Visit to a chemical site's fire brigade. Three neighbouring brigades would buy the same machine, and we expect to sell 60 a year.

They need a remote-controlled firefighting robot that drags two hoses to a fire and aims a water cannon, so that nobody has to stand beside a tank that may burst. The pump stays on the fire engine.

What they ask:
- 40 L/s at 8 bar, adjustable from a jet to fog.
- Aim 80° to either side, and from 20° below level to 75° above, by remote control. The robot must not tip or slide while it sprays.
- Parked, it fits a trailer bay 1,700 mm long, 1,450 mm wide and 1,450 mm high. At most 400 kg dry.
- At least 1.2 m/s on asphalt. It climbs a 15° ramp against 600 N of hose drag, and gets over 200 mm steps and rubble.
- Two hours' work on a charge.
- IP65. It stands in its own spray, in dirt, and in radiant heat.
- When the stop button is pressed, it brakes and holds.

It must fit what they own:
- DN80 hoses, on couplings with a G 2 1/2 thread.
- A cannon flange to DN100 PN16: 220 mm across, eight M16 on a 180 mm circle. They want to swap cannons.
- Spare nozzles with a 2.5 inch NH thread.

Their workshop has hand tools, a press and a drill. They want to reach the fuses and adjust the running gear without taking off the cannon, and to buy bearings and seals locally.

Production cost should stay near €40,000 each.

We build in small lots. We have machining, plastics, printing, sheet metal and welding in house or nearby, and suppliers for moulding, forging, casting, extrusion, gears, heat treatment, coating and electronics.

---

**What pushes back**

Water at 8 bar leaves at √(2 × 800,000 / 1,000) = 40 m/s, so 40 L/s pushes back with 40 × 40 = 1,600 N. This load shapes the robot more than its own weight does.

I budget 300 kg, but the robot may come nearer 345 kg. Where weight is a load I use 345 kg. Where weight holds the robot down I use 300 kg.

**Wheels, tracks or both**

Wheels alone suit asphalt. To meet a 200 mm step at 60° of contact they need a radius of 400 mm, and two such wheels fill 1,600 of the 1,700 mm. Tracks alone climb, but they scrub and wear on every turn on a road.

I take both. Tyres of 428 mm carry the robot on the road, and a main track on each side hangs with its lugs 24 mm above the ground, for edges and soft soil. Four tracked arms, the flippers, swing about the wheel axles and lift the robot over steps. A pivot on the axle needs no length of its own. From the middle outward come hull, flipper, main track and wheel, 1,276 mm over the tyres.

**Two traction motors instead of four**

The ramp asks 345 × 9.81 × sin 15° = 876 N, the hoses 600 N and rolling, at 5% of the load on the wheels, about 163 N. That is 1,639 N, or 175 N m a side at a radius of 0.214 m.

A motor at each wheel would be simplest, but the cost aim speaks against two more servomotors and drivers. One 1.5 kW motor a side drives one axle, and the main track carries the drive to the other. The left motor sits at the rear and the right one at the front, so both fit in a narrow hull. A 40:1 gearhead and a 46:52 spur pair give 4.8 × 45.2 × 0.92 = 200 N m at 66 rpm, which is 1.49 m/s. The brake holds 8 × 45.2 = 360 N m a side.

**Flippers that hold without power**

Half the robot on two tips puts 846 N on each, 495 mm from the axle: 419 N m. A planetary drive would rely on its brake to hold that. I choose a single-start worm with a lead angle of 5.2°, which locks itself. Motor, 28:1 gearhead and 38-tooth wheel give 1.27 × 28 × 38 × 0.36 = 486 N m. One tip carrying half the robot needs 838 of the 900 N m peak, too close on an estimated mass and efficiency: both must be measured, and the gearhead's ratio raised if it falls short. Pointing straight down, a flipper reaches 339 mm below the tyre.

**One corner, built four times**

Each corner is a closed gearbox. The flipper's sleeve turns in two 6818 bearings, and the wheel's axle runs inside it in two 32008 taper roller bearings. A threefold bump bends the axle with 3 × 846 × 0.288 = 731 N m, about 120 MPa in its 40 mm. The axle is 42CrMo4, and the hub sits on a keyed 1:10 taper.

The corner clamps to a slotted hull wall. Draw screws slide it to tension the main track, and its hexagon bolts take an open spanner from the side, with track and wheel on.

**A cannon that does not fight its motors**

A plain elbow on the tilt swivel would leave the nozzle 98 mm beside the pan axis, and the jet would twist the pan with 1,600 × 0.098 = 157 N m. The upper elbow therefore bends back, so that the recoil passes through both axes. What remains is weight and seal friction; I estimate 12 kg at 0.25 m, or 29 N m. Both swivels have the same kind of drive: 2.6 × 58 × 0.4 = 60 N m through a self-locking worm.

At 8 bar, pressure pushes each 90 mm joint apart with 0.8 × 6,360 = 5.1 kN. The recoil adds up to 440 N m of bending. Seven or eight M12 dog point screws in reamed holes hold both, with 71 MPa of shear where soft 304 yields at about 120.

**Keeping it on its wheels**

The nozzle's axis is 0.99 m up. A level jet tips with 1,584 N m, and 300 kg rights with 300 × 9.81 × 0.54 = 1,590 N m. That is no margin. For a factor of 1.5 the nozzle would have to come down to 0.66 m, with its flange inside the hull, so the controller limits the lowest angle from pressure and tilt sensors.

At 27° the level part of the recoil tips with 1,411 N m and the downward part takes back 356 N m, which leaves a factor of 1.5. The first control table, with 22° at 8 bar, counts on 1,800 N m from the heavier robot. It is released only after weighing.

The pump can still raise the pressure while the stop button holds a low nozzle still, and the robot could tip. No robot may therefore spray for a customer until its feed pipe has a reducing valve that gives the nozzle more than 4.7 bar only while it stands high enough, and that falls back to 4.7 bar without power; its place, closing time, pressure loss, weight and price have to be worked out, as the 226 mm of free pipe between riser and Y-piece are too short for a common DN80 valve. At 4.7 bar the recoil is 940 N and tips with at most 940 × √(0.99² + 0.54²) = 1,060 N m, a factor of 1.5 at any angle on level ground. On a slope it tips and slides sooner; how steep it may stand has to be worked out before release.

**How 60 a year are made**

- **Hull:** laser-cut and folded 5052 sheet, welded. The sheets' threads are drilled and tapped in jigs, and nothing is milled after welding.
- **Riser, Y-piece, elbows, swivel housings:** A356, sand cast round cores, since no cutter reaches a curved waterway and 60 sets do not pay for dies. The elbows' walls are 7 mm in the middle. Elbows and swivel housings go out for T6.
- **Gear cases, corner housings, rollers, nozzle body:** 6061, turned or milled, with related pilots cut in one set-up.
- **Flipper plates:** laser cut. The inner one is 9.53 mm 7075 because it takes the side load.
- **Gears and worms:** hardened steel. Both kinds of throated bronze wheel come from a gear cutter.
- **Flipper slides:** routed from cast nylon.

Wheels, tracks, motors, bearings, seals, couplings and battery are bought.

**Power, heat and cables**

A 48 V, 60 Ah pack lies low in the middle. Its positive 25 mm² cable runs through a 150 A fuse and a contactor to a distribution block, which feeds six servo drivers. The units that make most of the heat stand on pads welded to the wet, shaded floor. The stop button drops the contactor and closes the brakes. A spiral lead follows the nozzle, and the two inlets lie at the rear under a guard.

**Assembly and service**

The corners are built on the bench and lowered through the deck hatch. Traction motors, battery and tray follow, then the deck cover, rails and feed pipe. Flippers, hubs, roller frames and tracks go on from the sides; cannon and wheels come last. The fuses lie under a lid between the rails that comes off alone.

**Check against the brief**

- **40 L/s at 8 bar:** missed with 8 bar at the couplings. Water runs at 12 m/s through the 64 mm bores, so the inlets need more than 8 bar. Before release the gap at the baffle must be widened by what the flow test shows with the reducing valve fitted, which costs some throw; the model below still has the narrower gap. A wider gap pushes back harder at the same nozzle pressure, so the valve's 4.7 bar and the control table must be reset to suit.
- **Jet to fog:** the sleeve has its 25 mm of travel; the pattern is to be tested.
- **Aim:** 90° to each side and -30° to 90° are met mechanically. Missed at full pressure, where the nozzle must stay above about 27° on level ground and higher on a slope. Question to the brigades: are 4.7 bar, or less with the wider gap, and 40 × √(4.7 / 8) = 31 L/s enough below that angle?
- **No tipping or sliding:** missed until the reducing valve is fitted, which the model below still lacks; then to be tested. At 27° the tyres need a friction of 0.39.
- **Size:** met, 1,518 × 1,276 × 1,287 mm with the nozzle parked at 31°, within 1,700 × 1,450 × 1,450.
- **Mass:** 300 to 345 kg estimated without the reducing valve; to be weighed.
- **Speed:** met, 1.49 m/s against 1.2.
- **Ramp with hoses:** to be tested. It asks 175 of the 200 N m, which leaves 25 N m a side for the drag of the tracks. The tyres need a friction of about 0.5.
- **200 mm steps and rubble:** on two tips torque (419 of 486 N m) and reach (339 mm) suffice for the steps; both are to be tested.
- **Two hours:** 2.9 kWh allows 1.4 kW on average; to be tested.
- **IP65 and radiant heat:** to be tested. There is no cooling spray; the brigades must say how much heat it meets.
- **Stop and hold:** met for the wheels' brakes, which hold 360 N m a side, before gear friction, against (876 + 600 + 1,600) × 0.107 = 329 on the ramp with hoses and full recoil, where the tyres would slide first, and for the flippers, which have worms and brakes. The cannon has worms alone; their hold under vibration is to be tested. A stop by remote control isn't in the model yet and must be added.
- **Hose, flange and nozzle threads:** met: G 2 1/2, eight M16 on 180 mm, 2.5 inch NH. Another cannon needs its own control table and valve setting.
- **Service:** met for fuses and track tension. The bearings are standard sizes; whether local dealers stock the shaft seals is to be checked. The battery needs cannon, feed pipe, rails, deck cover and tray off. Whether press and hand tools suffice to change a corner's bearings is to be tried.
- **Cost:** not costed; quotes must be set against the €40,000 before release. Two traction motors, four like corners and two like swivels serve it.

One more point stays open. Tyre and track share an axle, but the track runs at 0.87 m/s when the tyre runs at 1.49, so they scrub wherever both touch. If a main track comes off, that side drives and brakes one wheel only. The scrub's torque must be worked out before release, and the brigades asked whether they accept its wear and this loss.

design.py (build123d, millimetres) builds the pieces and their assembly, and ends with product, the parts list, where each made piece names the folder of its shop programs. Its other words: bodies: what moves as one, the first standing still; joins: how the copies of a body hold; joints: a tree, each at 0 in the pose drawn; stops: copies that meet at the end of a range; couples: gears, screws, belts and cables; rolls: how it runs on the floor; cables: drawn only; order: each copy with the way it comes from, and how far; show: about six seconds of the product at work; along: threaded on before the wire is fixed; carries: the load of its use; yearly: how many are made in a year; spec: the ratings, loads, sizes and flows of such a product; drives: what moves each axis; tools: tool points with their payload. Part 1 of 5:

FILE: design.py
"""Wheel-and-track firefighting robot with four flippers and an electric water monitor.

The front is -x and the robot's left side is -y. Turned pieces are rows of (diameter, z, chamfer) round their section.
"""

from dataclasses import dataclass
from functools import cache
from math import acos, asin, atan2, copysign, cos, degrees, hypot, pi, radians, sin, sqrt, tan

from build123d import *


PITCH = {3: 0.5, 4: 0.7, 5: 0.8, 6: 1, 8: 1.25, 10: 1.5, 12: 1.75, 16: 2}
TAP_DRILL = {3: 2.5, 4: 3.3, 5: 4.2, 6: 5, 8: 6.8, 10: 8.5, 12: 10.2, 16: 14}
CLEARANCE = {3: 3.4, 4: 4.5, 5: 5.5, 6: 6.6, 8: 9, 10: 11, 12: 13.5, 16: 17.5}
KEYS = {10: (3, 3, 1.8), 20: (6, 6, 3.5), 35: (10, 8, 5), 90: (10, 8, 5), 95: (5, 5, 3)}  # DIN 6885 by shaft (smaller on the two tubes): width, height, depth in the shaft
BEARINGS = {"6002": (15, 32, 9), "6818": (90, 115, 13), "7001": (12, 28, 8), "7205": (25, 52, 15), "32008": (40, 68, 19)}
CLINCH = {4: (5.4, 7.9, 2), 6: (8.7, 11, 4)}  # clinch nuts: hole, outside, height
SUNK_HEAD = 2.24  # ISO 10642, in diameters
BASE = (Align.CENTER, Align.CENTER, Align.MIN)
UNDER = (Align.CENTER, Align.CENTER, Align.MAX)
FLIP = Rot(180, 0, 0)
SIDES = (-1, 1)
TIGHT, THIN_JOURNAL, SLIDING, PILOT_PLAY = 0.012, 90.02, 0.08, 0.1  # m5 journals, that of the 6818 bearings; play of keyed hubs, and of pilots in milled seats
THIN_SEAT, AXLE_SEAT, BLOCK_SEAT, ROLLER_BORE, TUNNEL_SEAT = 114.96, 67.97, 51.97, 31.98, 27.98  # N7 seats of the 6818, 32008, 7205, 6002 and 7001 bearings


@dataclass
class Holes:
    """Equal holes, each running down the -z of its place. kind: through, sunk (countersunk for a screw d), flat (bottomed), pointed (as drilled), tapped (through) or blind (tapped)."""

    places: list
    d: float
    depth: float
    kind: str = "through"
    reamed: bool = False

    @property
    def drill_depth(self):
        return self.depth + 3 * PITCH[self.d] if self.kind == "blind" else self.depth


def polar(r, angle):
    return r * cos(radians(angle)), r * sin(radians(angle))


def spots(points, z):
    return [Pos(x, y, z) for x, y in points]


def mirrored(*points):
    """The points and their images across the y axis."""
    return [(s * x, y) for x, y in points for s in (SIDES if x else (1,))]


def quad(x, y):
    return [(a * x, b * y) for a in SIDES for b in SIDES]


def circle_of(d, count, first=0):
    return [polar(d / 2, first + 360 * k / count) for k in range(count)]


def radial(d, z, angles):
    """Places on a cylinder, looking outward."""
    return [Rot(0, 0, a) * Pos(d / 2, 0, z) * Rot(0, 90, 0) for a in angles]


def turned_over(places):
    return [p * FLIP for p in places]


def raised(places, by):
    return [p * Pos(0, 0, by) for p in places]


def frame(origin, x, z):
    return Plane(origin, x_dir=x, z_dir=z).location


def post_rows(d, length):
    return [(0, -length / 2), (d, -length / 2, 0.5), (d, length / 2, 0.5), (0, length / 2)]


def end_taps(length, thread, depth):
    return Holes([Pos(0, 0, length / 2), Pos(0, 0, -length / 2) * FLIP], thread, depth, "blind")


def roller_axle_rows(length, seat):
    return [(0, -length / 2), (15 + TIGHT, -length / 2, 0.5), (15 + TIGHT, -seat), (19, -seat), (19, seat), (15 + TIGHT, seat), (15 + TIGHT, length / 2, 0.5), (0, length / 2)]


def roller_rows(radius, width, seat, groove_w, groove_d):
    """Two treads with a groove for the horns between them, and a 6002 bearing in each face."""
    half = [(groove_d, groove_w / 2), (2 * radius, groove_w / 2), (2 * radius, width / 2, 1.5), (2 * radius - 10, width / 2), (2 * radius - 13, seat + 9), (ROLLER_BORE, seat + 9, 0.5), (ROLLER_BORE, seat), (23, seat)]
    return half + [(d, -z, *rest) for d, z, *rest in half[::-1]]


def spacer_rows(length):
    return [(15.5, 0), (19, 0), (19, length), (15.5, length)]


# Hull: welded aluminium, narrow between the flippers and wide in the middle
AXLE_X, AXLE_Z = 545, 214
SKIN, FLOOR_T, DECK_T, CHEEK_T, COVER_T, BEND_R = 4.76, 4.76, 9.53, 9.53, 3.04, 6  # stock gauges
FLOOR_TOP, DECK_TOP, KNEE_Z = 120, 446, 374
FLOOR_Z = FLOOR_TOP - FLOOR_T
END_X, END_Y, MID_X, MID_Y = 670, 235, 395, 322
INNER_Y = END_Y - CHEEK_T
FLOOR_X, DECK_X = 560, 470
END_SECTION = [(FLOOR_X, FLOOR_Z), (605, FLOOR_Z), (END_X, 190), (END_X, 402), (500, DECK_TOP), (DECK_X, DECK_TOP)]
SLOPE = 36
SLOPE_RUN = MID_Y - INNER_Y - SKIN * sin(radians(SLOPE))
FLANK_SECTION = [(MID_Y, FLOOR_Z), (MID_Y, KNEE_Z), (MID_Y - SLOPE_RUN, KNEE_Z + SLOPE_RUN * tan(radians(SLOPE)))]
HATCH, COVER, HATCH_R = (820, 384), (880, 440), 12
GASKET_T, GASKET_SET = 2, 1.6  # free and squeezed
COVER_Z = DECK_TOP + GASKET_SET
COVER_TOP = COVER_Z + COVER_T
STOP_WASHER = (6.4, 12, GASKET_SET)  # ISO 7089 M6: in the deck gasket's holes they carry the rails and stop its squeeze
SERVICE_X, SERVICE_LID, SERVICE_HOLE = -262, (300, 372), (252, 324)  # the panel between the rails comes off alone, over the fuses
SERVICE_POINTS = quad(138, 174) + quad(46, 174) + quad(138, 58)
SERVICE_HOLES = Holes(spots(SERVICE_POINTS, COVER_T), 4, COVER_T, "sunk")
COVER_NUTS = Holes(spots([(SERVICE_X + x, y) for x, y in SERVICE_POINTS], COVER_T), CLINCH[4][0], COVER_T)
RAIL_Y, RAIL_L, RAIL_W, RAIL_H = 204, 790, 30, 20
RAIL_SLOT, RAIL_ROOM, RAIL_LIP, RAIL_FLOOR = 8.2, 16.5, 3, 10  # 8 mm T-slot
RAIL_SCREWS = (-370, -222, -74, 74, 222, 370)
COVER_SCREWS = [(s * 426, y) for s in SIDES for y in (-200, -100, 0, 100, 200)]
RAIL_POINTS = [(x, s * RAIL_Y) for x in RAIL_SCREWS for s in SIDES]
RAIL_HOLES = [Holes(spots([(x, 0) for x in RAIL_SCREWS], RAIL_H), 10.5, RAIL_H - 4, "flat"), Holes(spots([(x, 0) for x in RAIL_SCREWS], RAIL_H), CLEARANCE[6], RAIL_H)]
DECK_TAPS = Holes(spots(COVER_SCREWS + RAIL_POINTS, DECK_T), 6, DECK_T, "tapped")
ROD_AT, WHIP_AT, GLAND_AT, MOUNT_L, ROD_L = (354, -168), (348, 168), (312, -168), 96, 302
BREATHER_AT, BREATHER_D = (-14, 150), 32  # under the front base plate, out of flame and spray; it keeps a quench of 30 K a minute under 2 kPa
BAR_T, BASE_T, BASE_L, BASE_W, BASE_X = 8, 12.7, 203, 448, (-13.5, 191.5)
BAR_Z = COVER_TOP + RAIL_H
BASE_TOP = BAR_Z + BAR_T + BASE_T
BAR_W, BAR_LIP, BAR_GROOVE = BASE_W - 2 * RAIL_Y, 12, RAIL_W + 0.4
BAR_HOLES = Holes(spots(mirrored((55, 0), (84, 0)), BAR_T), CLEARANCE[8], BAR_T)
BASE_POINTS = [(p.position.X, s * RAIL_Y) for p in BAR_HOLES.places for s in SIDES]
BASE_HOLES = Holes(spots(BASE_POINTS, BASE_T), CLEARANCE[8], BASE_T)
HANDLE_X, HANDLE_SPAN, HANDLE_UP, HANDLE_OFF, CLINCH_D = 262, 150, 62, 8, CLINCH[6][0]
HANDLE_SEATS = [Pos(MID_Y, s * HANDLE_X, KNEE_Z) * Rot(0, SLOPE, 0) * Pos(-HANDLE_UP, 0, 0) for s in SIDES]
HANDLE_HOLES = Holes([seat * Pos(0, s * HANDLE_SPAN / 2, 0) for seat in HANDLE_SEATS for s in (-1, 0, 1)], CLINCH_D, SKIN)
CAMERA_Z, CAMERA_D, BEZEL_T, BEZEL_CIRCLE = 265, 40, 8, 84
END_FACE = frame((END_X, 0, CAMERA_Z), (0, 1, 0), (1, 0, 0))
BEZEL = [(50.2, 0), (112, 0), (112, BEZEL_T, 3), (44, BEZEL_T), (32, 3), (50.2, 3)]
BEZEL_HOLES = Holes(spots(circle_of(BEZEL_CIRCLE, 6), BEZEL_T), CLEARANCE[4], BEZEL_T)
BEZEL_TAPS = Holes([END_FACE * p for p in spots(circle_of(BEZEL_CIRCLE, 6), 0)], 4, SKIN, "tapped")
PANEL_D = 22
PANEL_SEATS = [END_FACE * Pos(y, 0, 0) for y in (-152, -108, 166)]  # stop button, power button, charging socket
BEARER_X, BEARER = 208, (30, 420, 20)  # cross members under the battery
BEARER_TAPS = Holes(spots([(0, -90), (0, 90)], BEARER[2]), 8, BEARER[2], "tapped")

# Corner: a closed gearbox, built on the bench and clamped to the cheek. z runs outward along the axle from the robot's middle plane
# Two draw screws tension a main track: each slides a corner in its cheek's slots, and together they slacken it by 15 or stretch it by 19.
# The clamps' hexagon bolts take an open spanner from the side, between clamp and flipper, with track and wheel on
TAKE_UP = (-4, 5)
CLAMP_POINTS = [polar(79, s * a) for a in (52, 128) for s in SIDES]
NOSE_D, CLAMP_D, CLAMP_T, CLAMP_GROOVE, DRAW_Z = 126, 196, 14, (186, 4, 2.3), 8  # groove: middle diameter, width, depth
CLAMP = [(NOSE_D, 0, 1), (CLAMP_D, 0, 0.5), (CLAMP_D, CLAMP_T, 1), (NOSE_D, CLAMP_T, 0.5)]
CLAMP_HOLES = Holes(spots(CLAMP_POINTS, CLAMP_T), CLEARANCE[10], CLAMP_T)
CLAMP_TAP = Holes(radial(CLAMP_D, DRAW_Z, (0,)), 6, 17, "blind")
DRAW_LUG, DRAW_X = (10, 20, 16), 118
DRAW_HOLE = Holes(radial(DRAW_LUG[0], DRAW_Z, (0,)), CLEARANCE[6], DRAW_LUG[0])
HOUSING_Z, HOUSING_D, HOUSING_RING, HOUSING_GROOVE = 219, 140, 23, 121.2
HOUSING_FLANGE, HOUSING_L = INNER_Y - HOUSING_Z, END_Y + CLAMP_T - HOUSING_Z
HOUSING = [(107, 0), (HOUSING_D - PILOT_PLAY, 0, 0.5), (HOUSING_D - PILOT_PLAY, HOUSING_FLANGE), (NOSE_D - 0.1, HOUSING_FLANGE), (NOSE_D - 0.1, HOUSING_RING - 2), (HOUSING_GROOVE, HOUSING_RING - 2), (HOUSING_GROOVE, HOUSING_RING + 2), (NOSE_D - 0.1, HOUSING_RING + 2), (NOSE_D - 0.1, HOUSING_L, 1), (THIN_SEAT, HOUSING_L, 1), (THIN_SEAT, 5), (107, 5)]
SLEEVE_Z, SLEEVE_CIRCLE, PLATE_PILOT, SLEEVE_CLIP, SLEEVE_BORE_CLIP = 146, 108, 62, 7, 19
SLEEVE_GROOVE = [(THIN_JOURNAL, SLEEVE_CLIP - 3.15), (86.5, SLEEVE_CLIP - 3.15), (86.5, SLEEVE_CLIP), (THIN_JOURNAL, SLEEVE_CLIP)]  # DIN 471
SLEEVE_BORE_GROOVE = [(AXLE_SEAT, SLEEVE_BORE_CLIP), (71, SLEEVE_BORE_CLIP), (71, SLEEVE_BORE_CLIP - 2.65), (AXLE_SEAT, SLEEVE_BORE_CLIP - 2.65)]  # DIN 472
SLEEVE_SHOULDER, SLEEVE_SEAL, SETTING_T, CUP_ABUTMENT = 114, 119, 3, 60
SLEEVE = [(AXLE_SEAT, SLEEVE_CLIP - 10, 0.5), (THIN_JOURNAL, SLEEVE_CLIP - 10, 0.5), *SLEEVE_GROOVE, (THIN_JOURNAL, 91), (95, 91, 0.5), (95, 108), (124, 108, 0.5), (124, 120, 0.5), (PLATE_PILOT, 120), (PLATE_PILOT, 126, 0.5), (55, 126, 0.5), (55, SLEEVE_SEAL), (52, SLEEVE_SEAL), (52, 117), (CUP_ABUTMENT, 117), (CUP_ABUTMENT, SLEEVE_SHOULDER), (AXLE_SEAT, SLEEVE_SHOULDER), *SLEEVE_BORE_GROOVE]
# The axle runs in two taper roller bearings, C0 71 kN against 18 kN in a bump. The setting ring is faced to give them 0.05 of end play, and keeps their grease in
SETTING_RING = [(40.6, 0), (AXLE_SEAT - PILOT_PLAY, 0), (AXLE_SEAT - PILOT_PLAY, SETTING_T, 0.3), (CUP_ABUTMENT, SETTING_T), (CUP_ABUTMENT, 1.5), (40.6, 1.5)]
SLEEVE_PLATE_TAPS = Holes(spots(circle_of(SLEEVE_CIRCLE, 6), 120), 8, 12, "tapped")
PLATE_DOWELS, SLEEVE_KEY, KEY_TURNS = circle_of(SLEEVE_CIRCLE, 3, 30), (49, 45), (0, 180)  # three dowels and two keys carry the flipper's 900 N m
SLEEVE_DOWELS = Holes(spots(PLATE_DOWELS, 120), 7.98, 12, reamed=True)
PLATE_Z, INNER_PLATE_T, PLATE_GAP, OUTER_PLATE_T = 266, 9.53, 36.3, 6.35  # the flipper's inner plate takes its side load
FLIPPER_Z, OUTER_PLATE_Z = PLATE_Z + INNER_PLATE_T + PLATE_GAP / 2, PLATE_Z + INNER_PLATE_T + PLATE_GAP
TRACK_Y, SPROCKET_WEB, FLIPPER_SPROCKET_W = 375, 10, 15.88
# A lock nut at 160 N m draws the hub onto a keyed 1:10 taper (DIN 1448) with 40 kN; the seat stays shut up to 1300 N m of bending
SHAFT_Z, SHAFT_L, SHAFT_D, AXLE_CLIP, AXLE_D, AXLE_BORE = 110, 298, 35, 5, 40 + TIGHT, (16, 180)
HUB_Z, TAPER, TAPER_L, HUB_GRIP, AXLE_THREAD = 304, 1 / 10, 70, 73, (20, 1.5)
SHAFT_END, TAPER_FROM, TAPER_TO = SHAFT_D - SLIDING, HUB_Z - SHAFT_Z, HUB_Z + TAPER_L - SHAFT_Z
CUP_FACES = SLEEVE_Z + SLEEVE_BORE_CLIP + SETTING_T, SLEEVE_Z + SLEEVE_SHOULDER
AXLE_COLLAR = [z - side * BEARINGS["32008"][2] - SHAFT_Z for side, z in zip(SIDES, CUP_FACES)]
AXLE_GROOVE = [(SHAFT_END, AXLE_CLIP - 1.6), (33, AXLE_CLIP - 1.6), (33, AXLE_CLIP), (SHAFT_END, AXLE_CLIP)]  # DIN 471
AXLE = [(0, 0), (SHAFT_END, 0, 1), *AXLE_GROOVE, (SHAFT_END, 54), (AXLE_D, 54, 0.5), (AXLE_D, AXLE_COLLAR[0]), (46, AXLE_COLLAR[0], 0.5), (46, AXLE_COLLAR[1], 0.5), (AXLE_D, AXLE_COLLAR[1]), (AXLE_D, TAPER_FROM), (AXLE_D - TAPER * TAPER_L, TAPER_TO, 1), (AXLE_THREAD[0], TAPER_TO), (AXLE_THREAD[0], SHAFT_L, 1.5), (0, SHAFT_L)]
AXLE_THREAD_END = TAPER_TO + 6
AXLE_KEYS = [(30, 45), (236, 45)]  # middle, length
HUB_BACK, HUB_SEAT, HUB_FACE = FLIPPER_Z + FLIPPER_SPROCKET_W / 2 - HUB_Z, TRACK_Y + SPROCKET_WEB / 2 - HUB_Z, 224  # the shoulders for both sprockets and the wheel
HUB_NOSE, HUB_COLLAR, HUB_D, HUB_CIRCLE, NOSE_CIRCLE, SPROCKET_FLANGE, WHEEL_FLANGE = 48, 74, 60, 96, 61, 12, 17
HUB_START, HUB_MOUTH = HUB_BACK - 15, -5
LUG_CIRCLE = 101.6  # wheel bolts 4 x 101.6
HUB = [
    (AXLE_D - TAPER * HUB_MOUTH, HUB_START, 0.5), (HUB_NOSE - PILOT_PLAY, HUB_START, 0.5), (HUB_NOSE - PILOT_PLAY, HUB_BACK), (HUB_COLLAR - PILOT_PLAY, HUB_BACK, 0.5), (HUB_COLLAR - PILOT_PLAY, 22), (56, 22), (56, 64), (HUB_COLLAR - PILOT_PLAY, 64),
    (HUB_COLLAR - PILOT_PLAY, HUB_SEAT), (114, HUB_SEAT, 1), (114, HUB_SEAT + SPROCKET_FLANGE), (64, HUB_SEAT + SPROCKET_FLANGE), (64, HUB_FACE - WHEEL_FLANGE), (126, HUB_FACE - WHEEL_FLANGE), (126, HUB_FACE, 1), (HUB_D - PILOT_PLAY, HUB_FACE),
    (HUB_D - PILOT_PLAY, HUB_FACE + 8, 1), (48, HUB_FACE + 8, 0.5), (48, HUB_GRIP), (AXLE_D - TAPER * HUB_GRIP, HUB_GRIP), (AXLE_D - TAPER * HUB_MOUTH, HUB_MOUTH),
]
HUB_SPROCKET_TAPS = Holes(turned_over(spots(circle_of(HUB_CIRCLE, 5), HUB_SEAT)), 8, SPROCKET_FLANGE, "tapped")
HUB_NOSE_TAPS = Holes(turned_over(spots(circle_of(NOSE_CIRCLE, 5), HUB_BACK)), 6, 16, "blind")
HUB_WHEEL_TAPS = Holes(spots(circle_of(LUG_CIRCLE, 4), HUB_FACE), 12, WHEEL_FLANGE, "tapped")
HUB_PINS, NOSE_PINS = circle_of(HUB_CIRCLE, 5, 36), circle_of(NOSE_CIRCLE, 5, 36)  # five dowels drive each sprocket: 26 and 36 MPa at 400 N m
HUB_DOWELS = Holes(turned_over(spots(HUB_PINS, HUB_SEAT)), 7.98, SPROCKET_FLANGE, reamed=True)
NOSE_DOWELS = Holes(turned_over(spots(NOSE_PINS, HUB_BACK)), 5.98, 14, "pointed", reamed=True)
RIM_SEAT = 14
RIM = [(296, -80), (330, -80), (330, -72), (304, -72), (304, -50), (276, -35), (276, 50), (304, 66), (304, 92), (330, 92), (330, 100, 2), (316, 100), (296, 90), (294, 70), (266, 54), (266, -39), (296, -54)]
TYRE = [(304, -72), (330, -72), (332, -80), (366, -92), (398, -88), (416, -74), (424, -48), (2 * AXLE_Z, -10), (2 * AXLE_Z, 30), (424, 68), (416, 94), (398, 106), (366, 110), (332, 100), (330, 92), (304, 92), (304, 82), (340, 88), (368, 100), (396, 90), (406, 40), (406, -20), (396, -70), (368, -82), (340, -68), (304, -62)]
SPOKES, SIPES, TREAD_Z, GROOVE_W = 8, 48, 10, 4
TREAD_GROOVE = [(66, 12), (4, 42), (-29, 66), (-42, 84), (-42, 104)]  # along the tread, and from its middle
GROOVE_FLOOR = [(421, 0), (416, 58), (404, 82), (376, 104)]

# Worm and spur gearing
LEAD_ANGLE = degrees(asin(1 / 11))  # all worms are 11 modules across and lock themselves
BACKLASH = 0.1  # in modules
FLIPPER_MODULE, FLIPPER_TEETH, WORM_Z, WHEEL_W = 4, 38, 184, 28
SWIVEL_MODULE, SWIVEL_TEETH, SWIVEL_W = 2, 58, 16
DRIVE_MODULE, GEAR_TEETH, PINION_TEETH, GEAR_W, GEAR_HUB, GEAR_Z = 3, 52, 46, 20, 49, SHAFT_Z + AXLE_CLIP
SPUR_MODULE, SPUR_TEETH, SPUR_W, SPUR_BORE = 1.5, 36, 10, 10
AXLE_GEAR = DRIVE_MODULE, GEAR_TEETH, GEAR_W, SHAFT_D, GEAR_HUB
SWIVEL_GEAR = SPUR_MODULE, SPUR_TEETH, SPUR_W, SPUR_BORE, SPUR_W


def wheel_diameter(module, teeth):
    return module * teeth / cos(radians(LEAD_ANGLE))


def worm_centres(module, teeth):
    return (wheel_diameter(module, teeth) + 11 * module) / 2


def worm_lead(module):
    return pi * module / cos(radians(LEAD_ANGLE))


def worm_groove(module):
    """Width of a worm's groove at its root."""
    return worm_lead(module) / 2 + BACKLASH * module - 2.5 * module * tan(radians(20))


WORM_HEIGHT = worm_centres(FLIPPER_MODULE, FLIPPER_TEETH)
WHEEL_HUB, SPACER_W = (-12, 34), 6  # the hub's ends, from the worm's plane
FLIPPER_WHEEL = [(90.04, WHEEL_HUB[0], 0.5), (106, WHEEL_HUB[0], 1), (106, -6), (128, -6), (128, -WHEEL_W / 2), (162, -WHEEL_W / 2), (162, WHEEL_W / 2), (128, WHEEL_W / 2), (128, 6), (106, 6), (106, WHEEL_HUB[1], 1), (90.04, WHEEL_HUB[1], 0.5)]
WHEEL_SPACER = [(90.1, 0, 0.3), (97, 0), (97, SPACER_W), (90.1, SPACER_W, 0.3)]
WORM_HALF, WORM_TIP, WORM_NEAR, WORM_FAR, SHIM_T = 35, 51.6, 69, -72.5, 0.5  # the worm screws in through its bearings' seat; a shim sets them to no end play
WORM_STUB, WORM_END, WORM_BORE, OUTPUT_D = 20, 115, (14, 122), 32
FLIPPER_WORM = [(0, WORM_FAR), (25 + TIGHT, WORM_FAR, 1), (25 + TIGHT, WORM_FAR + 15), (32, WORM_FAR + 15), (32, -WORM_HALF), (WORM_TIP, 10 - WORM_HALF), (WORM_TIP, WORM_HALF - 10), (32, WORM_HALF), (32, WORM_NEAR - 15), (25 + TIGHT, WORM_NEAR - 15), (25 + TIGHT, WORM_NEAR, 1), (WORM_STUB - 0.02, WORM_NEAR), (WORM_STUB - 0.02, WORM_END, 1), (0, WORM_END)]
FLIPPER_WORM_KEY = (92, 40)  # 42 MPa at rated torque, 77 at peak
GEARBOX_Z, GEARBOX_R, GEARBOX_ROOM, GEARBOX_DEPTH, GEARBOX_BORE, GEARBOX_HALF, GEARBOX_TOP = 152, 92, 164, 47, 136, 73, 130
GEARBOX_T = INNER_Y - GEARBOX_Z
GEARBOX_POINTS = [polar(87, a) for a in (45, 15, -15, -45, -75, -105, -135, 135)]  # none where the worm and the pinion pass
GEARBOX_ENDS = [frame((s * GEARBOX_HALF, WORM_HEIGHT, WORM_Z - GEARBOX_Z), (0, 0, -s), (s, 0, 0)) for s in SIDES]
BLOCK_W, BLOCK_T, BLOCK_POINTS = 62, 6.35, circle_of(70, 4, 45)
BLOCK_HOLES = Holes(spots(BLOCK_POINTS, BLOCK_T), CLEARANCE[5], BLOCK_T)
GEARBOX_END_TAPS = [Holes([end * p for p in spots(BLOCK_POINTS, 0)], 5, 15, "blind") for end in GEARBOX_ENDS]
GEARBOX_LID_TAPS = Holes(turned_over(spots(GEARBOX_POINTS, 0)), 5, 15.5, "blind")
GEARBOX_CLAMP_TAPS = Holes(spots(CLAMP_POINTS, GEARBOX_T), 10, 17.3, "blind")
GEARBOX_LID_T, DRIVE_PILOT = 6, 130
GEARBOX_LID = [(THIN_SEAT, -9, 0.5), (DRIVE_PILOT - PILOT_PLAY, -9, 0.5), (DRIVE_PILOT - PILOT_PLAY, -GEARBOX_LID_T), (2 * GEARBOX_R, -GEARBOX_LID_T, 0.5), (2 * GEARBOX_R, 0), (GEARBOX_ROOM - PILOT_PLAY, 0), (GEARBOX_ROOM - PILOT_PLAY, 3, 0.5), (124, 3), (124, 17, 0.5), (107, 17), (107, 14), (THIN_SEAT, 14)]
GEARBOX_LID_HOLES = Holes(turned_over(spots(GEARBOX_POINTS, -GEARBOX_LID_T)), CLEARANCE[5], GEARBOX_LID_T)
# The drive case is piloted on the lid, and the motor in the case: one set-up of the mill gives the gears' centres
GEAR_CENTRES = DRIVE_MODULE * (GEAR_TEETH + PINION_TEETH) / 2
GEAR_HOLES = Holes(spots(circle_of(96, 7, 180), GEAR_W), 35, GEAR_W)
DRIVE_Z, DRIVE_FLOOR, PINION_ROOM, BRACKET_D, BRACKET_T = 108, 4, 148, 170, 10
DRIVE_T, MOTOR_Z = GEARBOX_Z - GEARBOX_LID_T - DRIVE_Z, DRIVE_Z - COVER_T - BRACKET_T
DRIVE_ROOMS = [((0, 0), GEARBOX_ROOM), ((-GEAR_CENTRES, 0), PINION_ROOM)]
BRACKET_POINTS, MOTOR_POINTS, MOTOR_PILOT = circle_of(159, 8)[1:], circle_of(135, 8, 22.5), 110
DRIVE_POINTS = [(x - GEAR_CENTRES, y) for x, y in BRACKET_POINTS]
DRIVE_HOLES = Holes(turned_over(spots(GEARBOX_POINTS, 0)), CLEARANCE[5], DRIVE_T)
DRIVE_TAPS = Holes(turned_over(spots(DRIVE_POINTS, 0)), 6, 14, "blind")
BRACKET = [(MOTOR_PILOT, 0, 0.5), (BRACKET_D, 0, 1), (BRACKET_D, BRACKET_T), (PINION_ROOM - PILOT_PLAY, BRACKET_T), (PINION_ROOM - PILOT_PLAY, 18, 0.5), (MOTOR_PILOT, 18, 0.5)]
BRACKET_HOLES = Holes(turned_over(spots(BRACKET_POINTS, 0)), CLEARANCE[6], BRACKET_T)
BRACKET_TAPS = Holes(turned_over(spots(MOTOR_POINTS, 0)), 5, 18, "tapped")
PINION_TIP, PINION_BORE, PINION_WEB, PINION_POINTS = DRIVE_MODULE * (PINION_TEETH + 2), 40, 10, circle_of(63, 8)
PINION = [(PINION_BORE, 0, 0.5), (PINION_TIP, 0), (PINION_TIP, GEAR_W), (112, GEAR_W, 1), (112, PINION_WEB), (PINION_BORE, PINION_WEB, 0.5)]
PINION_HOLES = Holes(spots(PINION_POINTS, PINION_WEB), CLEARANCE[8], PINION_WEB)

# Tracks: one row of horns in the middle, driven by pockets in the sprockets
SPROCKET_R, POCKETS, POCKET_MOUTH, POCKET_R, POCKET_AT = 120, 20, 27, 7.5, 102
BELT_T, LUG = 10, (17, 10, 10)  # lug and horns: base, tip, height
TRACK_W, HORN, HORN_W, SPROCKET_W = 90, (22, 6, 22), 16, 42
ROAD_R, ROAD_Z, ROAD_X = 48, 92, (0, 125, 250)
SMALL_R, END_ROLLER, CARRIER = 38, (352, 96), (135, 340)
TRACK_WHEELS = [(AXLE_X, AXLE_Z, SPROCKET_R), (*CARRIER, SMALL_R), (-CARRIER[0], CARRIER[1], SMALL_R), (-AXLE_X, AXLE_Z, SPROCKET_R), (-END_ROLLER[0], END_ROLLER[1], SMALL_R), (-ROAD_X[-1], ROAD_Z, ROAD_R), (ROAD_X[-1], ROAD_Z, ROAD_R), (*END_ROLLER, SMALL_R)]
TRACK_PHASE = 0.9  # where the horns stand, in pitches
SPROCKET_RIM, SPROCKET_WINDOWS, WINDOW_D = 176, circle_of(144, 10, 18), 28
SPROCKET = [(HUB_COLLAR, -SPROCKET_WEB / 2, 0.5), (SPROCKET_RIM, -SPROCKET_WEB / 2), (SPROCKET_RIM, -SPROCKET_W / 2, 1), (2 * SPROCKET_R, -SPROCKET_W / 2, 1.5), (2 * SPROCKET_R, SPROCKET_W / 2, 1.5), (SPROCKET_RIM, SPROCKET_W / 2, 1), (SPROCKET_RIM, SPROCKET_WEB / 2), (HUB_COLLAR, SPROCKET_WEB / 2, 0.5)]
SPROCKET_HOLES = Holes(turned_over(spots(circle_of(HUB_CIRCLE, 5), -SPROCKET_WEB / 2)), CLEARANCE[8], SPROCKET_WEB)
SPROCKET_PIN_HOLES = Holes(turned_over(spots(HUB_PINS, -SPROCKET_WEB / 2)), 8.1, SPROCKET_WEB)
FRAME_T, FRAME_GAP, ROLLER_W, ROLLER_SEAT = 3.42, 60, 56, 16
FRAME_INSIDE = FRAME_GAP + 2 * FRAME_T
FRAME_Y = TRACK_Y - FRAME_INSIDE / 2 - FRAME_T
MOUNT, BOSS_D, BOSS_IN = (312, 217), 40, 44  # each roller frame hangs on three bosses in the flank
MOUNTS = mirrored(MOUNT, (0, MOUNT[1]))
RIB_DEEP, RIB_FOOT, RIB_HEAD, RIB_SNIPE = 70, 44, 16, 8  # behind each boss a rib carries its moment to the floor and the flank's knee
BOSS_L = FRAME_Y - MID_Y
FRAME_BOSS = [(0, -BOSS_IN), (BOSS_D - 0.2, -BOSS_IN, 1), (BOSS_D - 0.2, 0), (70, 0), (70, BOSS_L, 4), (0, BOSS_L)]
BOSS_TAP = Holes([Pos(0, 0, BOSS_L)], 16, 29, "blind")
BEAM_POSTS = mirrored((62.5, 168), (187.5, 168))
BRACKET_POSTS, BRACKET_TIE = mirrored((30, -102)), -64
CARRIER_POSTS = [(x + u, z + v) for x, z in mirrored(CARRIER) for u, v in BRACKET_POSTS]
CARRIER_TIES = mirrored((CARRIER[0], CARRIER[1] + BRACKET_TIE))
FRAME_WINDOWS = [((66, 206), (68, 40)), ((168, 203), (100, 44))]  # middle and size
SIDE_PLATE, SIDE_PLATE_Z, SIDE_PLATE_T, SIDE_SCREWS, STANDOFF_L = (536, 148), 199, 1.9, mirrored((237, 221)), 9
FRAME_NUTS = Holes(spots(SIDE_SCREWS, FRAME_T), CLINCH_D, FRAME_T)
SPACER_L = FRAME_GAP / 2 - ROLLER_SEAT - BEARINGS["6002"][2]
ROLLER_SPACER, END_SPACER = spacer_rows(SPACER_L), spacer_rows(SPACER_L + FRAME_T)
FRAME_POST = post_rows(18, FRAME_GAP), end_taps(FRAME_GAP, 8, 15)
ROLLER_AXLE = roller_axle_rows(FRAME_GAP, ROLLER_SEAT), end_taps(FRAME_GAP, 8, 15)
END_AXLE = roller_axle_rows(FRAME_INSIDE, ROLLER_SEAT), end_taps(FRAME_INSIDE, 8, 15)
ROAD_ROLLER = roller_rows(ROAD_R, ROLLER_W, ROLLER_SEAT, HORN_W + 4, 32)
SMALL_ROLLER = roller_rows(SMALL_R, ROLLER_W, ROLLER_SEAT, HORN_W + 4, 2 * (SMALL_R - HORN[2] - 1))
ROAD_HOLES, SMALL_HOLES = (Holes(spots(circle_of(circle, 8), ROLLER_W / 2), d, ROLLER_W) for circle, d in ((62, 18), (50, 11)))
LINK_POSTS = mirrored((274, 222), (342, 188), (352, 168))  # they brace the frames' ends
LINK_POST = post_rows(12, FRAME_INSIDE), end_taps(FRAME_INSIDE, 6, 14)
FRAME_SLEEVE = [(CLEARANCE[16], 0), (32, 0, 0.5), (32, FRAME_INSIDE, 0.5), (CLEARANCE[16], FRAME_INSIDE)]
SIDE_SPACER = [(CLEARANCE[6], 0), (18, 0, 0.5), (18, STANDOFF_L, 0.5), (CLEARANCE[6], STANDOFF_L)]

# Flippers
FLIPPER_LEAN = {"front left": 10, "front right": 1, "rear left": 2, "rear right": -2}  # outward from upright
ROLLER_AT, SLIDE_LIP = 495, 4
ROOT_R, TIP_R = SPROCKET_R - SLIDE_LIP, SMALL_R - SLIDE_LIP
FLIPPER_TRACK_W, FLIPPER_HORN, FLIPPER_HORN_W, TIP_W = 48, (20, 10, 12), 12, 30
FLIPPER_WHEELS = [(0, 0, SPROCKET_R), (0, ROLLER_AT, SMALL_R)]
# Each straight run slides on a rail of oil-filled cast nylon. Its lips lie on both plates' edges, its groove guides the horns, and three posts hold it
RUN_LEAN = degrees(asin((SPROCKET_R - SMALL_R) / ROLLER_AT))
RUNS = [Rot(0, turn, 0) * Rot(0, 0, 90 - RUN_LEAN) * Pos(0, SPROCKET_R, 0) for turn in (0, 180)]  # x along the track's inner face, y outward
SLIDE_ENDS, SLIDE_BACK, SLIDE_DEEP, SLIDE_W, SLIDE_RAMP, SLIDE_LUG = (42, 458), (70, 444), 18, PLATE_GAP - 0.5, (12, 2), 11
SLIDE_GROOVE, SLIDE_FLARE = (FLIPPER_HORN_W + 3, FLIPPER_HORN[2] + 1.5), (20, 3)
SLIDE_STEP = 9  # the back steps up to this depth at both ends, so that the groove's floor ends square
SLIDE_POSTS = [(x, -23) for x in (102, 247, 369)]
SLIDE_HOLES = [Holes(spots(points, FLIPPER_TRACK_W / 2), d, FLIPPER_TRACK_W) for points, d in ((SLIDE_POSTS[1:2], 12.5), (SLIDE_POSTS[::2], 14))]  # the outer two leave it room to swell
EDGE_POSTS = [tuple((run * Pos(*at)).position)[:2] for run in RUNS for at in SLIDE_POSTS]
MIDDLE_POST, JACK_AT, TIP_HOLES = (0, 252), 372, mirrored((24, 456))
FLIPPER_POSTS, MIDDLE_SCREWS = [*EDGE_POSTS, MIDDLE_POST], [MIDDLE_POST, (0, JACK_AT)]
ROOT_END, ROOT_LOBE, ROOT_OPENING = -20, (30, -68), 170  # the plates end just past the axle: the inner one with a lobe for the sleeve, the outer one as a fork
SPOKE_W, SPOKE_SPAN = 16, (40, 82)  # of the flipper's sprocket
FLIPPER_SPROCKET_HOLES = Holes(turned_over(spots(circle_of(NOSE_CIRCLE, 5), 0)), CLEARANCE[6], FLIPPER_SPROCKET_W)
FLIPPER_PIN_HOLES = Holes(turned_over(spots(NOSE_PINS, 0)), 6.1, FLIPPER_SPROCKET_W)
GUIDE_RING_BORE, GUIDE_RING_T, RIVET_POINTS, RIVET = 200, 3.04, circle_of(218, POCKETS // 2, 180 / POCKETS), (5, 22)  # a ring on each face keeps the horns in their pockets, and grit falls out under it
RIVET_HOLES = Holes(turned_over(spots(RIVET_POINTS, 0)), 5.2, FLIPPER_SPROCKET_W)
FLIPPER_WINDOWS = [[(9, 132), (70, 132), (53, 240), (9, 236)], [(9, 276), (45, 280), (31, 360), (9, 356)], [(-22, 392), (22, 392), (13, 446), (-13, 446)]]
TIP_SLOT = (499, 28, 9)  # middle, length, width
# A jack bolt pushes a yoke against the tip axle's spacers, to tension the track and to carry the robot on the tips
JACK_POST, JACK_TOP, YOKE_W, YOKE_BACK, YOKE_BRIDGE, YOKE_END, YOKE_LEG, YOKE_T = (16, 30, PLATE_GAP), 20, 24, 53, 12, 3, 2.4, PLATE_GAP - 0.3
JACK_TAP = Holes([Pos(0, JACK_TOP, 0) * Rot(-90, 0, 0)], 8, JACK_POST[1], "tapped")
JACK_POST_TAPS = end_taps(PLATE_GAP, 6, 12.2)
TIP_SEAT = PLATE_GAP / 2 - SPACER_L - BEARINGS["6002"][2]
PLATE_DOWEL_HOLES = Holes(spots(PLATE_DOWELS, INNER_PLATE_T), 8.1, INNER_PLATE_T)
PLATE_SCREW_HOLES = Holes(spots(EDGE_POSTS + MIDDLE_SCREWS + TIP_HOLES, INNER_PLATE_T), CLEARANCE[6], INNER_PLATE_T)
FLIPPER_POST = post_rows(12, PLATE_GAP), JACK_POST_TAPS
TIP_AXLE = roller_axle_rows(PLATE_GAP, TIP_SEAT), end_taps(PLATE_GAP, 8, 11.7)
TIP_ROLLER = roller_rows(SMALL_R, TIP_W, TIP_SEAT, FLIPPER_HORN_W + 3, 2 * (SMALL_R - FLIPPER_HORN[2] - 5))

# Feed pipe: riser, pipe and Y-piece are welded
PAN_X, PIPE_Z, PIPE_D, PIPE_WALL = 55, 556, 85, 5
FLANGE_D, FLANGE_CIRCLE, FLANGE_T, FLANGE_Z = 220, 180, 20, 680  # DN100 PN16
FLANGE_POINTS = circle_of(FLANGE_CIRCLE, 8, 22.5)
FOOT_T, FOOT_LUGS, FOOT_R = 19.05, [(-152, 34), (82, 62)], 21
FOOT_POINTS = [(x, s * y) for x, y in FOOT_LUGS for s in SIDES]
FOOT_HOLES = Holes(spots(FOOT_POINTS, FOOT_T), CLEARANCE[10], FOOT_T)
RISER_BEND, RISER_D, RISER_BORE, RISER_END, PIPE_SOCKET, PIPE_COLLAR = 85, 94, 76, 128, 20, 104  # bores and sockets
RISER_TOP, RISER_BOTTOM = FLANGE_Z - GASKET_SET - PIPE_Z, BASE_TOP + FOOT_T - PIPE_Z
RISER_TAPS = Holes(spots(FLANGE_POINTS, RISER_TOP), 16, 27, "tapped")
Y_X, Y_BACK, Y_ANGLE, Y_BEND, Y_HALF, Y_D, Y_BORE, Y_TAIL = 445, 36, 42, 80, 112, 84, 68, 12
Y_STRAIGHT = (Y_HALF - Y_BEND * (1 - cos(radians(Y_ANGLE)))) / sin(radians(Y_ANGLE))
Y_END = Y_STRAIGHT * cos(radians(Y_ANGLE)) + Y_BEND * sin(radians(Y_ANGLE)) + Y_TAIL
PIPE_FROM, PIPE_TO = PAN_X + RISER_END - PIPE_SOCKET, Y_X - Y_BACK + PIPE_SOCKET
INLET_THREAD = (75.18, 2.309)  # G 2 1/2
NIPPLE_SPIGOT, NIPPLE_DEPTH = 74, 8
NIPPLE = [(62, -NIPPLE_DEPTH, 2), (NIPPLE_SPIGOT - 0.2, -NIPPLE_DEPTH, 0.5), (NIPPLE_SPIGOT - 0.2, 0), (Y_D, 0), (Y_D, 18, 0.5), (71.5, 18), (71.5, 23), (INLET_THREAD[0], 23), (INLET_THREAD[0], 42, 1.5), (62, 42, 0.5)]
GUARD_TOP, GUARD_Y, GUARD_X = 620, 212, (520, 548, 655)
GUARD_RAKE = [(GUARD_X[0], 470), (GUARD_X[1], GUARD_TOP - 30)]  # the slanted front edge of each leg
GUARD_LEG_SLOT = (600, 520), (110, 30)  # middle and size
GUARD_SLOTS, GUARD_SLOT = [(614, s * Y_HALF + t * 14) for s in SIDES for t in SIDES], (50, 7)  # a pair over each inlet, for a hose strap
(SLOPE_X, SLOPE_Z), (CREST_X, CREST_Z) = END_SECTION[3:5]
GUARD_SECTION = [(GUARD_Y, SLOPE_Z), (GUARD_Y, GUARD_TOP), (-GUARD_Y, GUARD_TOP), (-GUARD_Y, SLOPE_Z)]
TAIL_TOP = frame((SLOPE_X, 0, SLOPE_Z), (CREST_X - SLOPE_X, 0, CREST_Z - SLOPE_Z), (CREST_Z - SLOPE_Z, 0, SLOPE_X - CREST_X))
GUARD_FOOT, GUARD_SEATS = (146, 46), [TAIL_TOP * Pos(86, s * 195, 0) * Rot(0, 0, 90 - 90 * s) for s in SIDES]
GUARD_FOOT_HOLES = Holes(spots(mirrored((50, -8)), SKIN), CLEARANCE[6], SKIN)
TAIL_NUTS = Holes([seat * p for seat in GUARD_SEATS for p in raised(GUARD_FOOT_HOLES.places, -SKIN)], CLINCH_D, SKIN)
Y_TAPS = Holes(spots([(128, -107), (128, 107)], GUARD_TOP - SKIN - PIPE_Z), 8, 13, "blind")
QUARTER_THREAD, QUARTER_CORE = (13.16, 1.337), 11.8  # G 1/4
DRAIN_SEAT, DRAIN_DEPTH = Pos(-4, 0, -PIPE_COLLAR / 2) * FLIP, 18  # at the waterway's lowest point
INLET_SEATS = [Pos(Y_END, s * Y_HALF, 0) * Rot(0, 90, 0) for s in SIDES]

GUARD_HANGERS = [Pos(Y_X, 0, PIPE_Z + SKIN) * p for p in Y_TAPS.places]

# Monitor. A swivel has z along the flow, its origin in the worm's plane and the worm on +x
PAN, ELEVATION = -11, 31
WATERWAY, SPIGOT_D, SPIGOT_L, SOCKET_D, SOCKET_L, COLLAR_D = 76, 89.96, 31, 90.08, 32, 116
STEP_AT, STEP_DOWN = 20, 4  # a socket steps down to its seal's land, so that the O-ring passes the set screws' holes untouched
LAND_D = SOCKET_D - STEP_DOWN
SPIGOT_BORE, RING_AT, RING_D = 64, 25.5, 81.2
# Seven or eight dog point screws pin each spigot against 5.1 kN and 440 N m, with 71 MPa at most; their tips seat in reamed holes, and
# retaining compound fills the pilot and holds it a second time
LOCK_AT, LOCK_D, LOCK_ANGLES, LOCK_THREAD, DOG = 12, 78.6, range(0, 360, 45), 12, (8.4, 6)  # ISO 4028: the dog's diameter and length
PAN_Z, TILT_Z, TILT_Y = 765, 990, -12
SWIVEL_IN, SWIVEL_TOP, SWIVEL_OUT, BARREL_D, CAP_SPIGOT = -43, 24, 33, 144, 124
WORM_X = worm_centres(SWIVEL_MODULE, SWIVEL_TEETH)
TUNNEL_D, TUNNEL_HALF, TUNNEL_POINTS = 46, 65, circle_of(37, 3, 180)
SPUR_CENTRES, MOTOR_ANGLE = SPUR_MODULE * SPUR_TEETH, 45
CAP_ANGLES = [s * a for a in (50, 102, 154) for s in SIDES]
CAP_POINTS, CAP_T, CAP_D = [polar(68, a) for a in CAP_ANGLES], 8, 150
# A stud in the elbow's collar meets sleeves on two of the cap's screws: pan stops at 91 degrees each way, tilt at -39 and 91
STOP_ANGLES, STOP_H, STUD_L = {"pan": (-102, 102), "tilt": (-50, 102)}, 20, 35
STOP_SLEEVE = [(CLEARANCE[6], 0), (14, 0, 0.3), (14, STOP_H, 0.3), (CLEARANCE[6], STOP_H)]


def ring_groove(d, root, z):
    """Rows of the groove for an O-ring of 3 about height z."""
    return [(d, z - 2), (root, z - 2), (root, z + 2), (d, z + 2)]


def spigot(z, way):
    """Rows of a spigot from its root at z, with its step and its O-ring's groove."""
    nose = SPIGOT_D - STEP_DOWN
    rows = [(SPIGOT_D, 0), (SPIGOT_D, STEP_AT - 0.5, 0.5), (nose, STEP_AT - 0.5), *ring_groove(nose, RING_D, RING_AT), (nose, SPIGOT_L, 1)]
    return [(d, z + way * at, *rest) for d, at, *rest in rows][::way]


def socket(z):
    """Rows of a socket, down from its mouth at z."""
    return [(SOCKET_D, z, 1), (SOCKET_D, z - STEP_AT), (LAND_D, z - STEP_AT, 1.2), (LAND_D, z - SOCKET_L)]


def pin_holes(z):
    return Holes(radial(SPIGOT_D, z, LOCK_ANGLES), 8.5, 5.5, "pointed", reamed=True)


SPINDLE_PINS, BARREL_PINS, ADAPTER_PINS = pin_holes(SWIVEL_OUT + LOCK_AT), pin_holes(SWIVEL_IN - LOCK_AT), pin_holes(-LOCK_AT)
SPINDLE_RING, SPINDLE_SEAT, SPINDLE_KEY = -32, 95, (0, 14)
SPINDLE = [(SPIGOT_BORE, -37, 0.5), (SPIGOT_D, -37, 1), *ring_groove(SPIGOT_D, 85.2, SPINDLE_RING), (SPIGOT_D, -26), (THIN_JOURNAL, -25), (THIN_JOURNAL, -12), (SPINDLE_SEAT + 0.05, -12, 0.5), (SPINDLE_SEAT + 0.05, SWIVEL_W / 2), (103, SWIVEL_W / 2), (103, 11), (97, 11), (97, 12), (THIN_JOURNAL, 12), (THIN_JOURNAL, 25), (SPIGOT_D, 26), *spigot(SWIVEL_OUT, 1)[1:], (SPIGOT_BORE, SWIVEL_OUT + SPIGOT_L, 0.5)]
SWIVEL_WHEEL = [(SPINDLE_SEAT, -12, 0.5), (98, -12), (104, -10), (104, -SWIVEL_W / 2), (122, -SWIVEL_W / 2), (122, SWIVEL_W / 2), (SPINDLE_SEAT, SWIVEL_W / 2, 0.5)]  # shrunk on and keyed, between a shoulder and the lower bearing
BARREL_ROOM = [(CAP_SPIGOT, SWIVEL_TOP, 0.5), (CAP_SPIGOT, -11), (THIN_SEAT, -11, 0.5), (THIN_SEAT, -25), (104, -25), (104, -28), (SOCKET_D, -28, 1), (SOCKET_D, -38), (SPIGOT_BORE, -38)]
WEEP_HOLE = Holes(radial(BARREL_D - 1, -27.5, (90,)), 3, 22, "pointed")  # lets out what passes the water seal, before it reaches the bearings
GREASE_TAP = Holes(radial(BARREL_D, 0, (128,)), 6, 10.5, "tapped")
BARREL = [(SPIGOT_BORE, SWIVEL_IN - SPIGOT_L, 0.5), *spigot(SWIVEL_IN, -1), (BARREL_D - 2, SWIVEL_IN), (BARREL_D, 0), (BARREL_D - 1, SWIVEL_TOP), *BARREL_ROOM]
BARREL_TAPS = Holes(spots(CAP_POINTS, SWIVEL_TOP), 6, 14, "blind")
TUNNEL_ENDS = [frame((WORM_X, s * TUNNEL_HALF, 0), (1, 0, 0), (0, s, 0)) for s in SIDES]
TUNNEL_TAPS = [Holes([end * p for p in spots(TUNNEL_POINTS, 0)], 4, 10, "blind") for end in TUNNEL_ENDS]
CAP_RING, CAP_GROOVE = 5, 1.8  # an O-ring in the bore keeps spray out of the bearings; half width of its groove
CAP = [(THIN_SEAT, -10, 0.5), (CAP_SPIGOT - 0.05, -10, 0.5), (CAP_SPIGOT - 0.05, 0), (CAP_D, 0, 0.5), (CAP_D, CAP_T, 1.5), (90.6, CAP_T, 0.3), (90.6, CAP_RING + CAP_GROOVE), (95.3, CAP_RING + CAP_GROOVE), (95.3, CAP_RING - CAP_GROOVE), (90.6, CAP_RING - CAP_GROOVE), (90.6, 2), (104, 2), (104, 1), (THIN_SEAT, 1)]
CAP_HOLES = Holes(spots(CAP_POINTS, CAP_T), CLEARANCE[6], CAP_T)
SWIVEL_WORM_HALF, SPUR_Z, JOURNAL, SPUR_SEAT = 21, 9, 12.01, SPUR_BORE - 0.05

SPUR_END = SPUR_Z + SPUR_W - 0.5
SWIVEL_WORM = [(0, -TUNNEL_HALF), (JOURNAL, -TUNNEL_HALF, 0.5), (JOURNAL, 8 - TUNNEL_HALF), (16, 8 - TUNNEL_HALF), (16, -SWIVEL_WORM_HALF), (26, 5 - SWIVEL_WORM_HALF), (26, SWIVEL_WORM_HALF - 5), (16, SWIVEL_WORM_HALF), (16, TUNNEL_HALF - 8), (JOURNAL, TUNNEL_HALF - 8), (JOURNAL, TUNNEL_HALF + SPUR_Z), (SPUR_SEAT, TUNNEL_HALF + SPUR_Z), (SPUR_SEAT, TUNNEL_HALF + SPUR_END, 0.5), (0, TUNNEL_HALF + SPUR_END)]
SPUR_KEY, SPUR_TAP = (SPUR_Z + SPUR_W / 2 - 0.5, 8), Holes([Pos(0, 0, TUNNEL_HALF + SPUR_END)], 4, 10, "blind")
WORM_COVER = [(0, 1.5), (23, 1.5), (23, 0), (TUNNEL_D, 0), (TUNNEL_D, 5, 0.5), (0, 5)]
WORM_COVER_HOLES = Holes(spots(TUNNEL_POINTS, 5), CLEARANCE[4], 5)
CASE_R, CASE_ROOM, CASE_FLOOR, CASE_T, CASE_BORE, LID_T, LID_BOSS, LID_PIP, LID_RECESS = 33, 30, 6, 20, 23, 3, (40, 3), (14, 3), (18, 3.5)
CASE_LOBES = [(0, 0), polar(SPUR_CENTRES, MOTOR_ANGLE)]
LID_POINTS = [(CASE_LOBES[1][0] / 2 + x, CASE_LOBES[1][1] / 2 + y) for x, y in circle_of(54, 2, MOTOR_ANGLE + 90)]
CASE_HOLES = Holes(spots([(x + u, y + v) for x, y in CASE_LOBES for u, v in TUNNEL_POINTS], CASE_FLOOR), CLEARANCE[4], CASE_FLOOR)
CASE_TAPS = Holes(spots(LID_POINTS, CASE_T), 4, 10, "blind")
LID_HOLES = Holes(spots(LID_POINTS, LID_T), CLEARANCE[4], LID_T)
NECK_H = PAN_Z + SWIVEL_IN - FLANGE_Z
MONITOR_BASE = [(WATERWAY, 0, 0.5), (FLANGE_D, 0, 1), (FLANGE_D, FLANGE_T, 2), (BARREL_D - 2, FLANGE_T), (BARREL_D - 2, NECK_H, 0.5), *socket(NECK_H), (WATERWAY, NECK_H - SOCKET_L)]
FLANGE_HOLES = Holes(spots(FLANGE_POINTS, FLANGE_T), 18, FLANGE_T)
NECK_TAPS = Holes(radial(BARREL_D - 2, NECK_H - LOCK_AT, LOCK_ANGLES), LOCK_THREAD, (BARREL_D - 2 - LOCK_D) / 2, "tapped")
# An elbow starts up its z and bends toward -x: (length, bend) for each stretch of its centre line
ELBOW_WALL, ELBOW_END, ELBOW_MIDDLE = 7, (45, 46), (44, 62)  # half sizes in and across its plane
COLLAR = [(0, 0), (COLLAR_D, 0), (COLLAR_D, -23), (100, -38), (80, -46), (0, -46)]  # 9 of wall round the socket
CORE_END, CORE_RUNS = 33, (56, 30)  # the core's half size in the collars, and how far it keeps it in and across the elbow's plane
LOWER_R, LOWER_RISE, LOWER_RUN = -TILT_Y - SWIVEL_IN, 22, 12
LOWER_LOOP = (TILT_Z - PAN_Z - SWIVEL_OUT - LOWER_RISE - LOWER_R) / 2
LOWER_ELBOW = [(LOWER_RISE, 0), (LOWER_R * pi / 2, 90), (LOWER_RUN, 0), (LOWER_LOOP * pi, -180), (LOWER_RUN, 0)]
UPPER_R, UPPER_RISE, UPPER_TURN = 55, 22, 80
UPPER_BACK = (UPPER_RISE + UPPER_R + TILT_Y + SWIVEL_OUT) / 2 / (1 - cos(radians(UPPER_TURN))) * radians(UPPER_TURN)
UPPER_ELBOW = [(UPPER_RISE, 0), (UPPER_R * pi / 2, 90), (12, 0), (UPPER_BACK, UPPER_TURN), (UPPER_BACK, -UPPER_TURN), (12, 0)]
RIB_RUNS, RIB_D, RIB_HALF, RIB_DROP = (67, 145), 8, 36, 16  # two ribs across the upper elbow's back
SENSOR_TAP, SENSOR_DEPTH = 15, 36
SENSOR_SEAT = frame((-154, -68, -10), (1, 0, 0), (0, -1, 0))

# Nozzle: z runs forward from the outlet elbow's face, the actuator hangs on -y
NOZZLE_THREAD = (77.9, 3.387)  # 2.5 inch NH
NOZZLE_Z, SPIDER_Z, SPIDER_T, SPIDER_D, NOZZLE_BORE, BAFFLE_Z, STROKE = 14, 42, 16, 69, 64, 234, 25
NOZZLE_RELIEF = SPIDER_Z - 6
ADAPTER = [(SPIGOT_BORE, -SPIGOT_L), *spigot(0, -1), (COLLAR_D, 0, 0.5), (COLLAR_D, NOZZLE_Z, 2), (73, NOZZLE_Z), (73, 20), (NOZZLE_THREAD[0], 20), (NOZZLE_THREAD[0], 40, 2), (62, 40), (62, 10)]
NOZZLE_RING = 232  # greased, and squeezed only 11% because it slides
NOZZLE_BODY = [(NOZZLE_THREAD[0], NOZZLE_Z), (113, NOZZLE_Z, 2), (113, 50, 1), (102, 50), (102, 149, 1), (90, 149), *ring_groove(90, 84.8, NOZZLE_RING), (90, 250, 1), (82, 250), (NOZZLE_BORE, 238), (NOZZLE_BORE, SPIDER_Z + SPIDER_T), (SPIDER_D + 0.1, SPIDER_Z + SPIDER_T), (SPIDER_D + 0.1, SPIDER_Z), (79, SPIDER_Z), (79, NOZZLE_RELIEF), (NOZZLE_THREAD[0], NOZZLE_RELIEF)]
GUIDE_Z, GUIDE_W = 194, 8.7  # a screw's head in a slot guides and stops the sleeve
SPANNER_SEATS, SPANNER_SLOT, SPANNER_DEPTH = radial(102, 97, (30, 70, 110, 150)), (28, 11), 6
GUIDE_TAP = Holes(radial(90, GUIDE_Z, (90,)), 5, 7.5, "blind")
RING_Z, RING_T, RING_BORE, RING_OUT, RING_PLAY = 207, 19.05, 126, 146, 0.15
SLEEVE_BORE = 90.15
SPRAY_SLEEVE = [(SLEEVE_BORE, 150, 1), (106, 150, 1), (106, 168), (RING_BORE - RING_PLAY, 184), (RING_BORE - RING_PLAY, RING_Z + RING_T), (138, RING_Z + RING_T), (134, 272, 2), (118, 272), (SLEEVE_BORE, 256)]
FOG_GAPS = Holes(spots(circle_of(100, 10), 272), 20, 12, "flat")  # they leave ten teeth in the mouth, which break up the fog
BAFFLE = [(CLEARANCE[10], 0), (20, 0), (78, 20), (78, 26, 1), (CLEARANCE[10], 26)]  # its gap of 4.4 passes 40 L/s at 8 bar
STEM_L, SPIDER_HUB, VANE = BAFFLE_Z - SPIDER_Z - SPIDER_T, 22, 5
STEM = post_rows(18, STEM_L), end_taps(STEM_L, 10, 17)
ACTUATOR_Y, COLLAR_Z, COLLAR_T, COLLAR_BORE = -86, 50, 12.7, 102.1
RING_TAPS = Holes(radial(RING_OUT, RING_T / 2, (30, 150)), 6, 11, "tapped")
RING_HOLES = Holes(spots([(0, ACTUATOR_Y)], RING_T), CLEARANCE[6], RING_T)
COLLAR_TAPS = Holes(radial(118, COLLAR_T / 2, (30, 150)), 6, 9, "tapped")
COLLAR_HOLES = Holes(spots(mirrored((8, ACTUATOR_Y)), COLLAR_T), CLEARANCE[5], COLLAR_T)

# Electrics
BATTERY, MOUNT_H, TRAY_L, TRAY_T, TRAY_R = (380, 270, 200), 20, 410, 3.04, 4
BATTERY_Z = FLOOR_TOP + BEARER[2]
TRAY_Z = BATTERY_Z + BATTERY[2] + MOUNT_H
TRAY_SECTION = [(-135, 26), (-135, 0), (135, 0), (135, 26)]
TRAY_MOUNTS = quad(172, 116)
BATTERY_TAPS = Holes(spots(TRAY_MOUNTS, BATTERY[2]), 6, 12, "flat")
BATTERY_FEET = [(s * BEARER_X, p.position.Y) for s in SIDES for p in BEARER_TAPS.places]
BATTERY_POLES, POLE_Z = [(-160, 60), (-160, -60)], BATTERY_Z + 160
# What runs warm, about 80 W, stands with thermal paste on two pads welded to the floor, which is shaded from the fire and wet; 20 W stay on the tray
PAD, PAD_X, COOLED = (76, 256, 7.94), 274, ("Traction driver", "Converter", "Radio")
PAD_AT = Pos(PAD_X, 0, FLOOR_TOP)
UNITS = {  # length, width, height, and where each stands, with its turn; all fuses lie under the service lid
    "Traction driver": ((130, 76, 45), [(-PAD_X, -60, 270), (PAD_X, 60, 90)]),
    "Flipper driver": ((110, 66, 34), [(-70, -86, 0), (-70, 8, 0), (100, 24, 0), (100, 93, 0)]),
    "Converter": ((110, 66, 36), [(-PAD_X, 70, 270)]),
    "Radio": ((110, 66, 30), [(PAD_X, -70, 90)]),
    "Contactor": ((70, 52, 46), [(-60, 90, 0)]),
    "Fuse": ((84, 56, 32), [(-172, 66, 90)]),
    "Distribution block": ((130, 40, 30), [(-166, -43, 90)]),
}
BOARD_PLUGS = {"supply": (-58, 20), "stop": (-58, 0), "coil": (-58, -20), "bus": (56, 20), "radio": (5, 40), "monitor": (22, -40)}
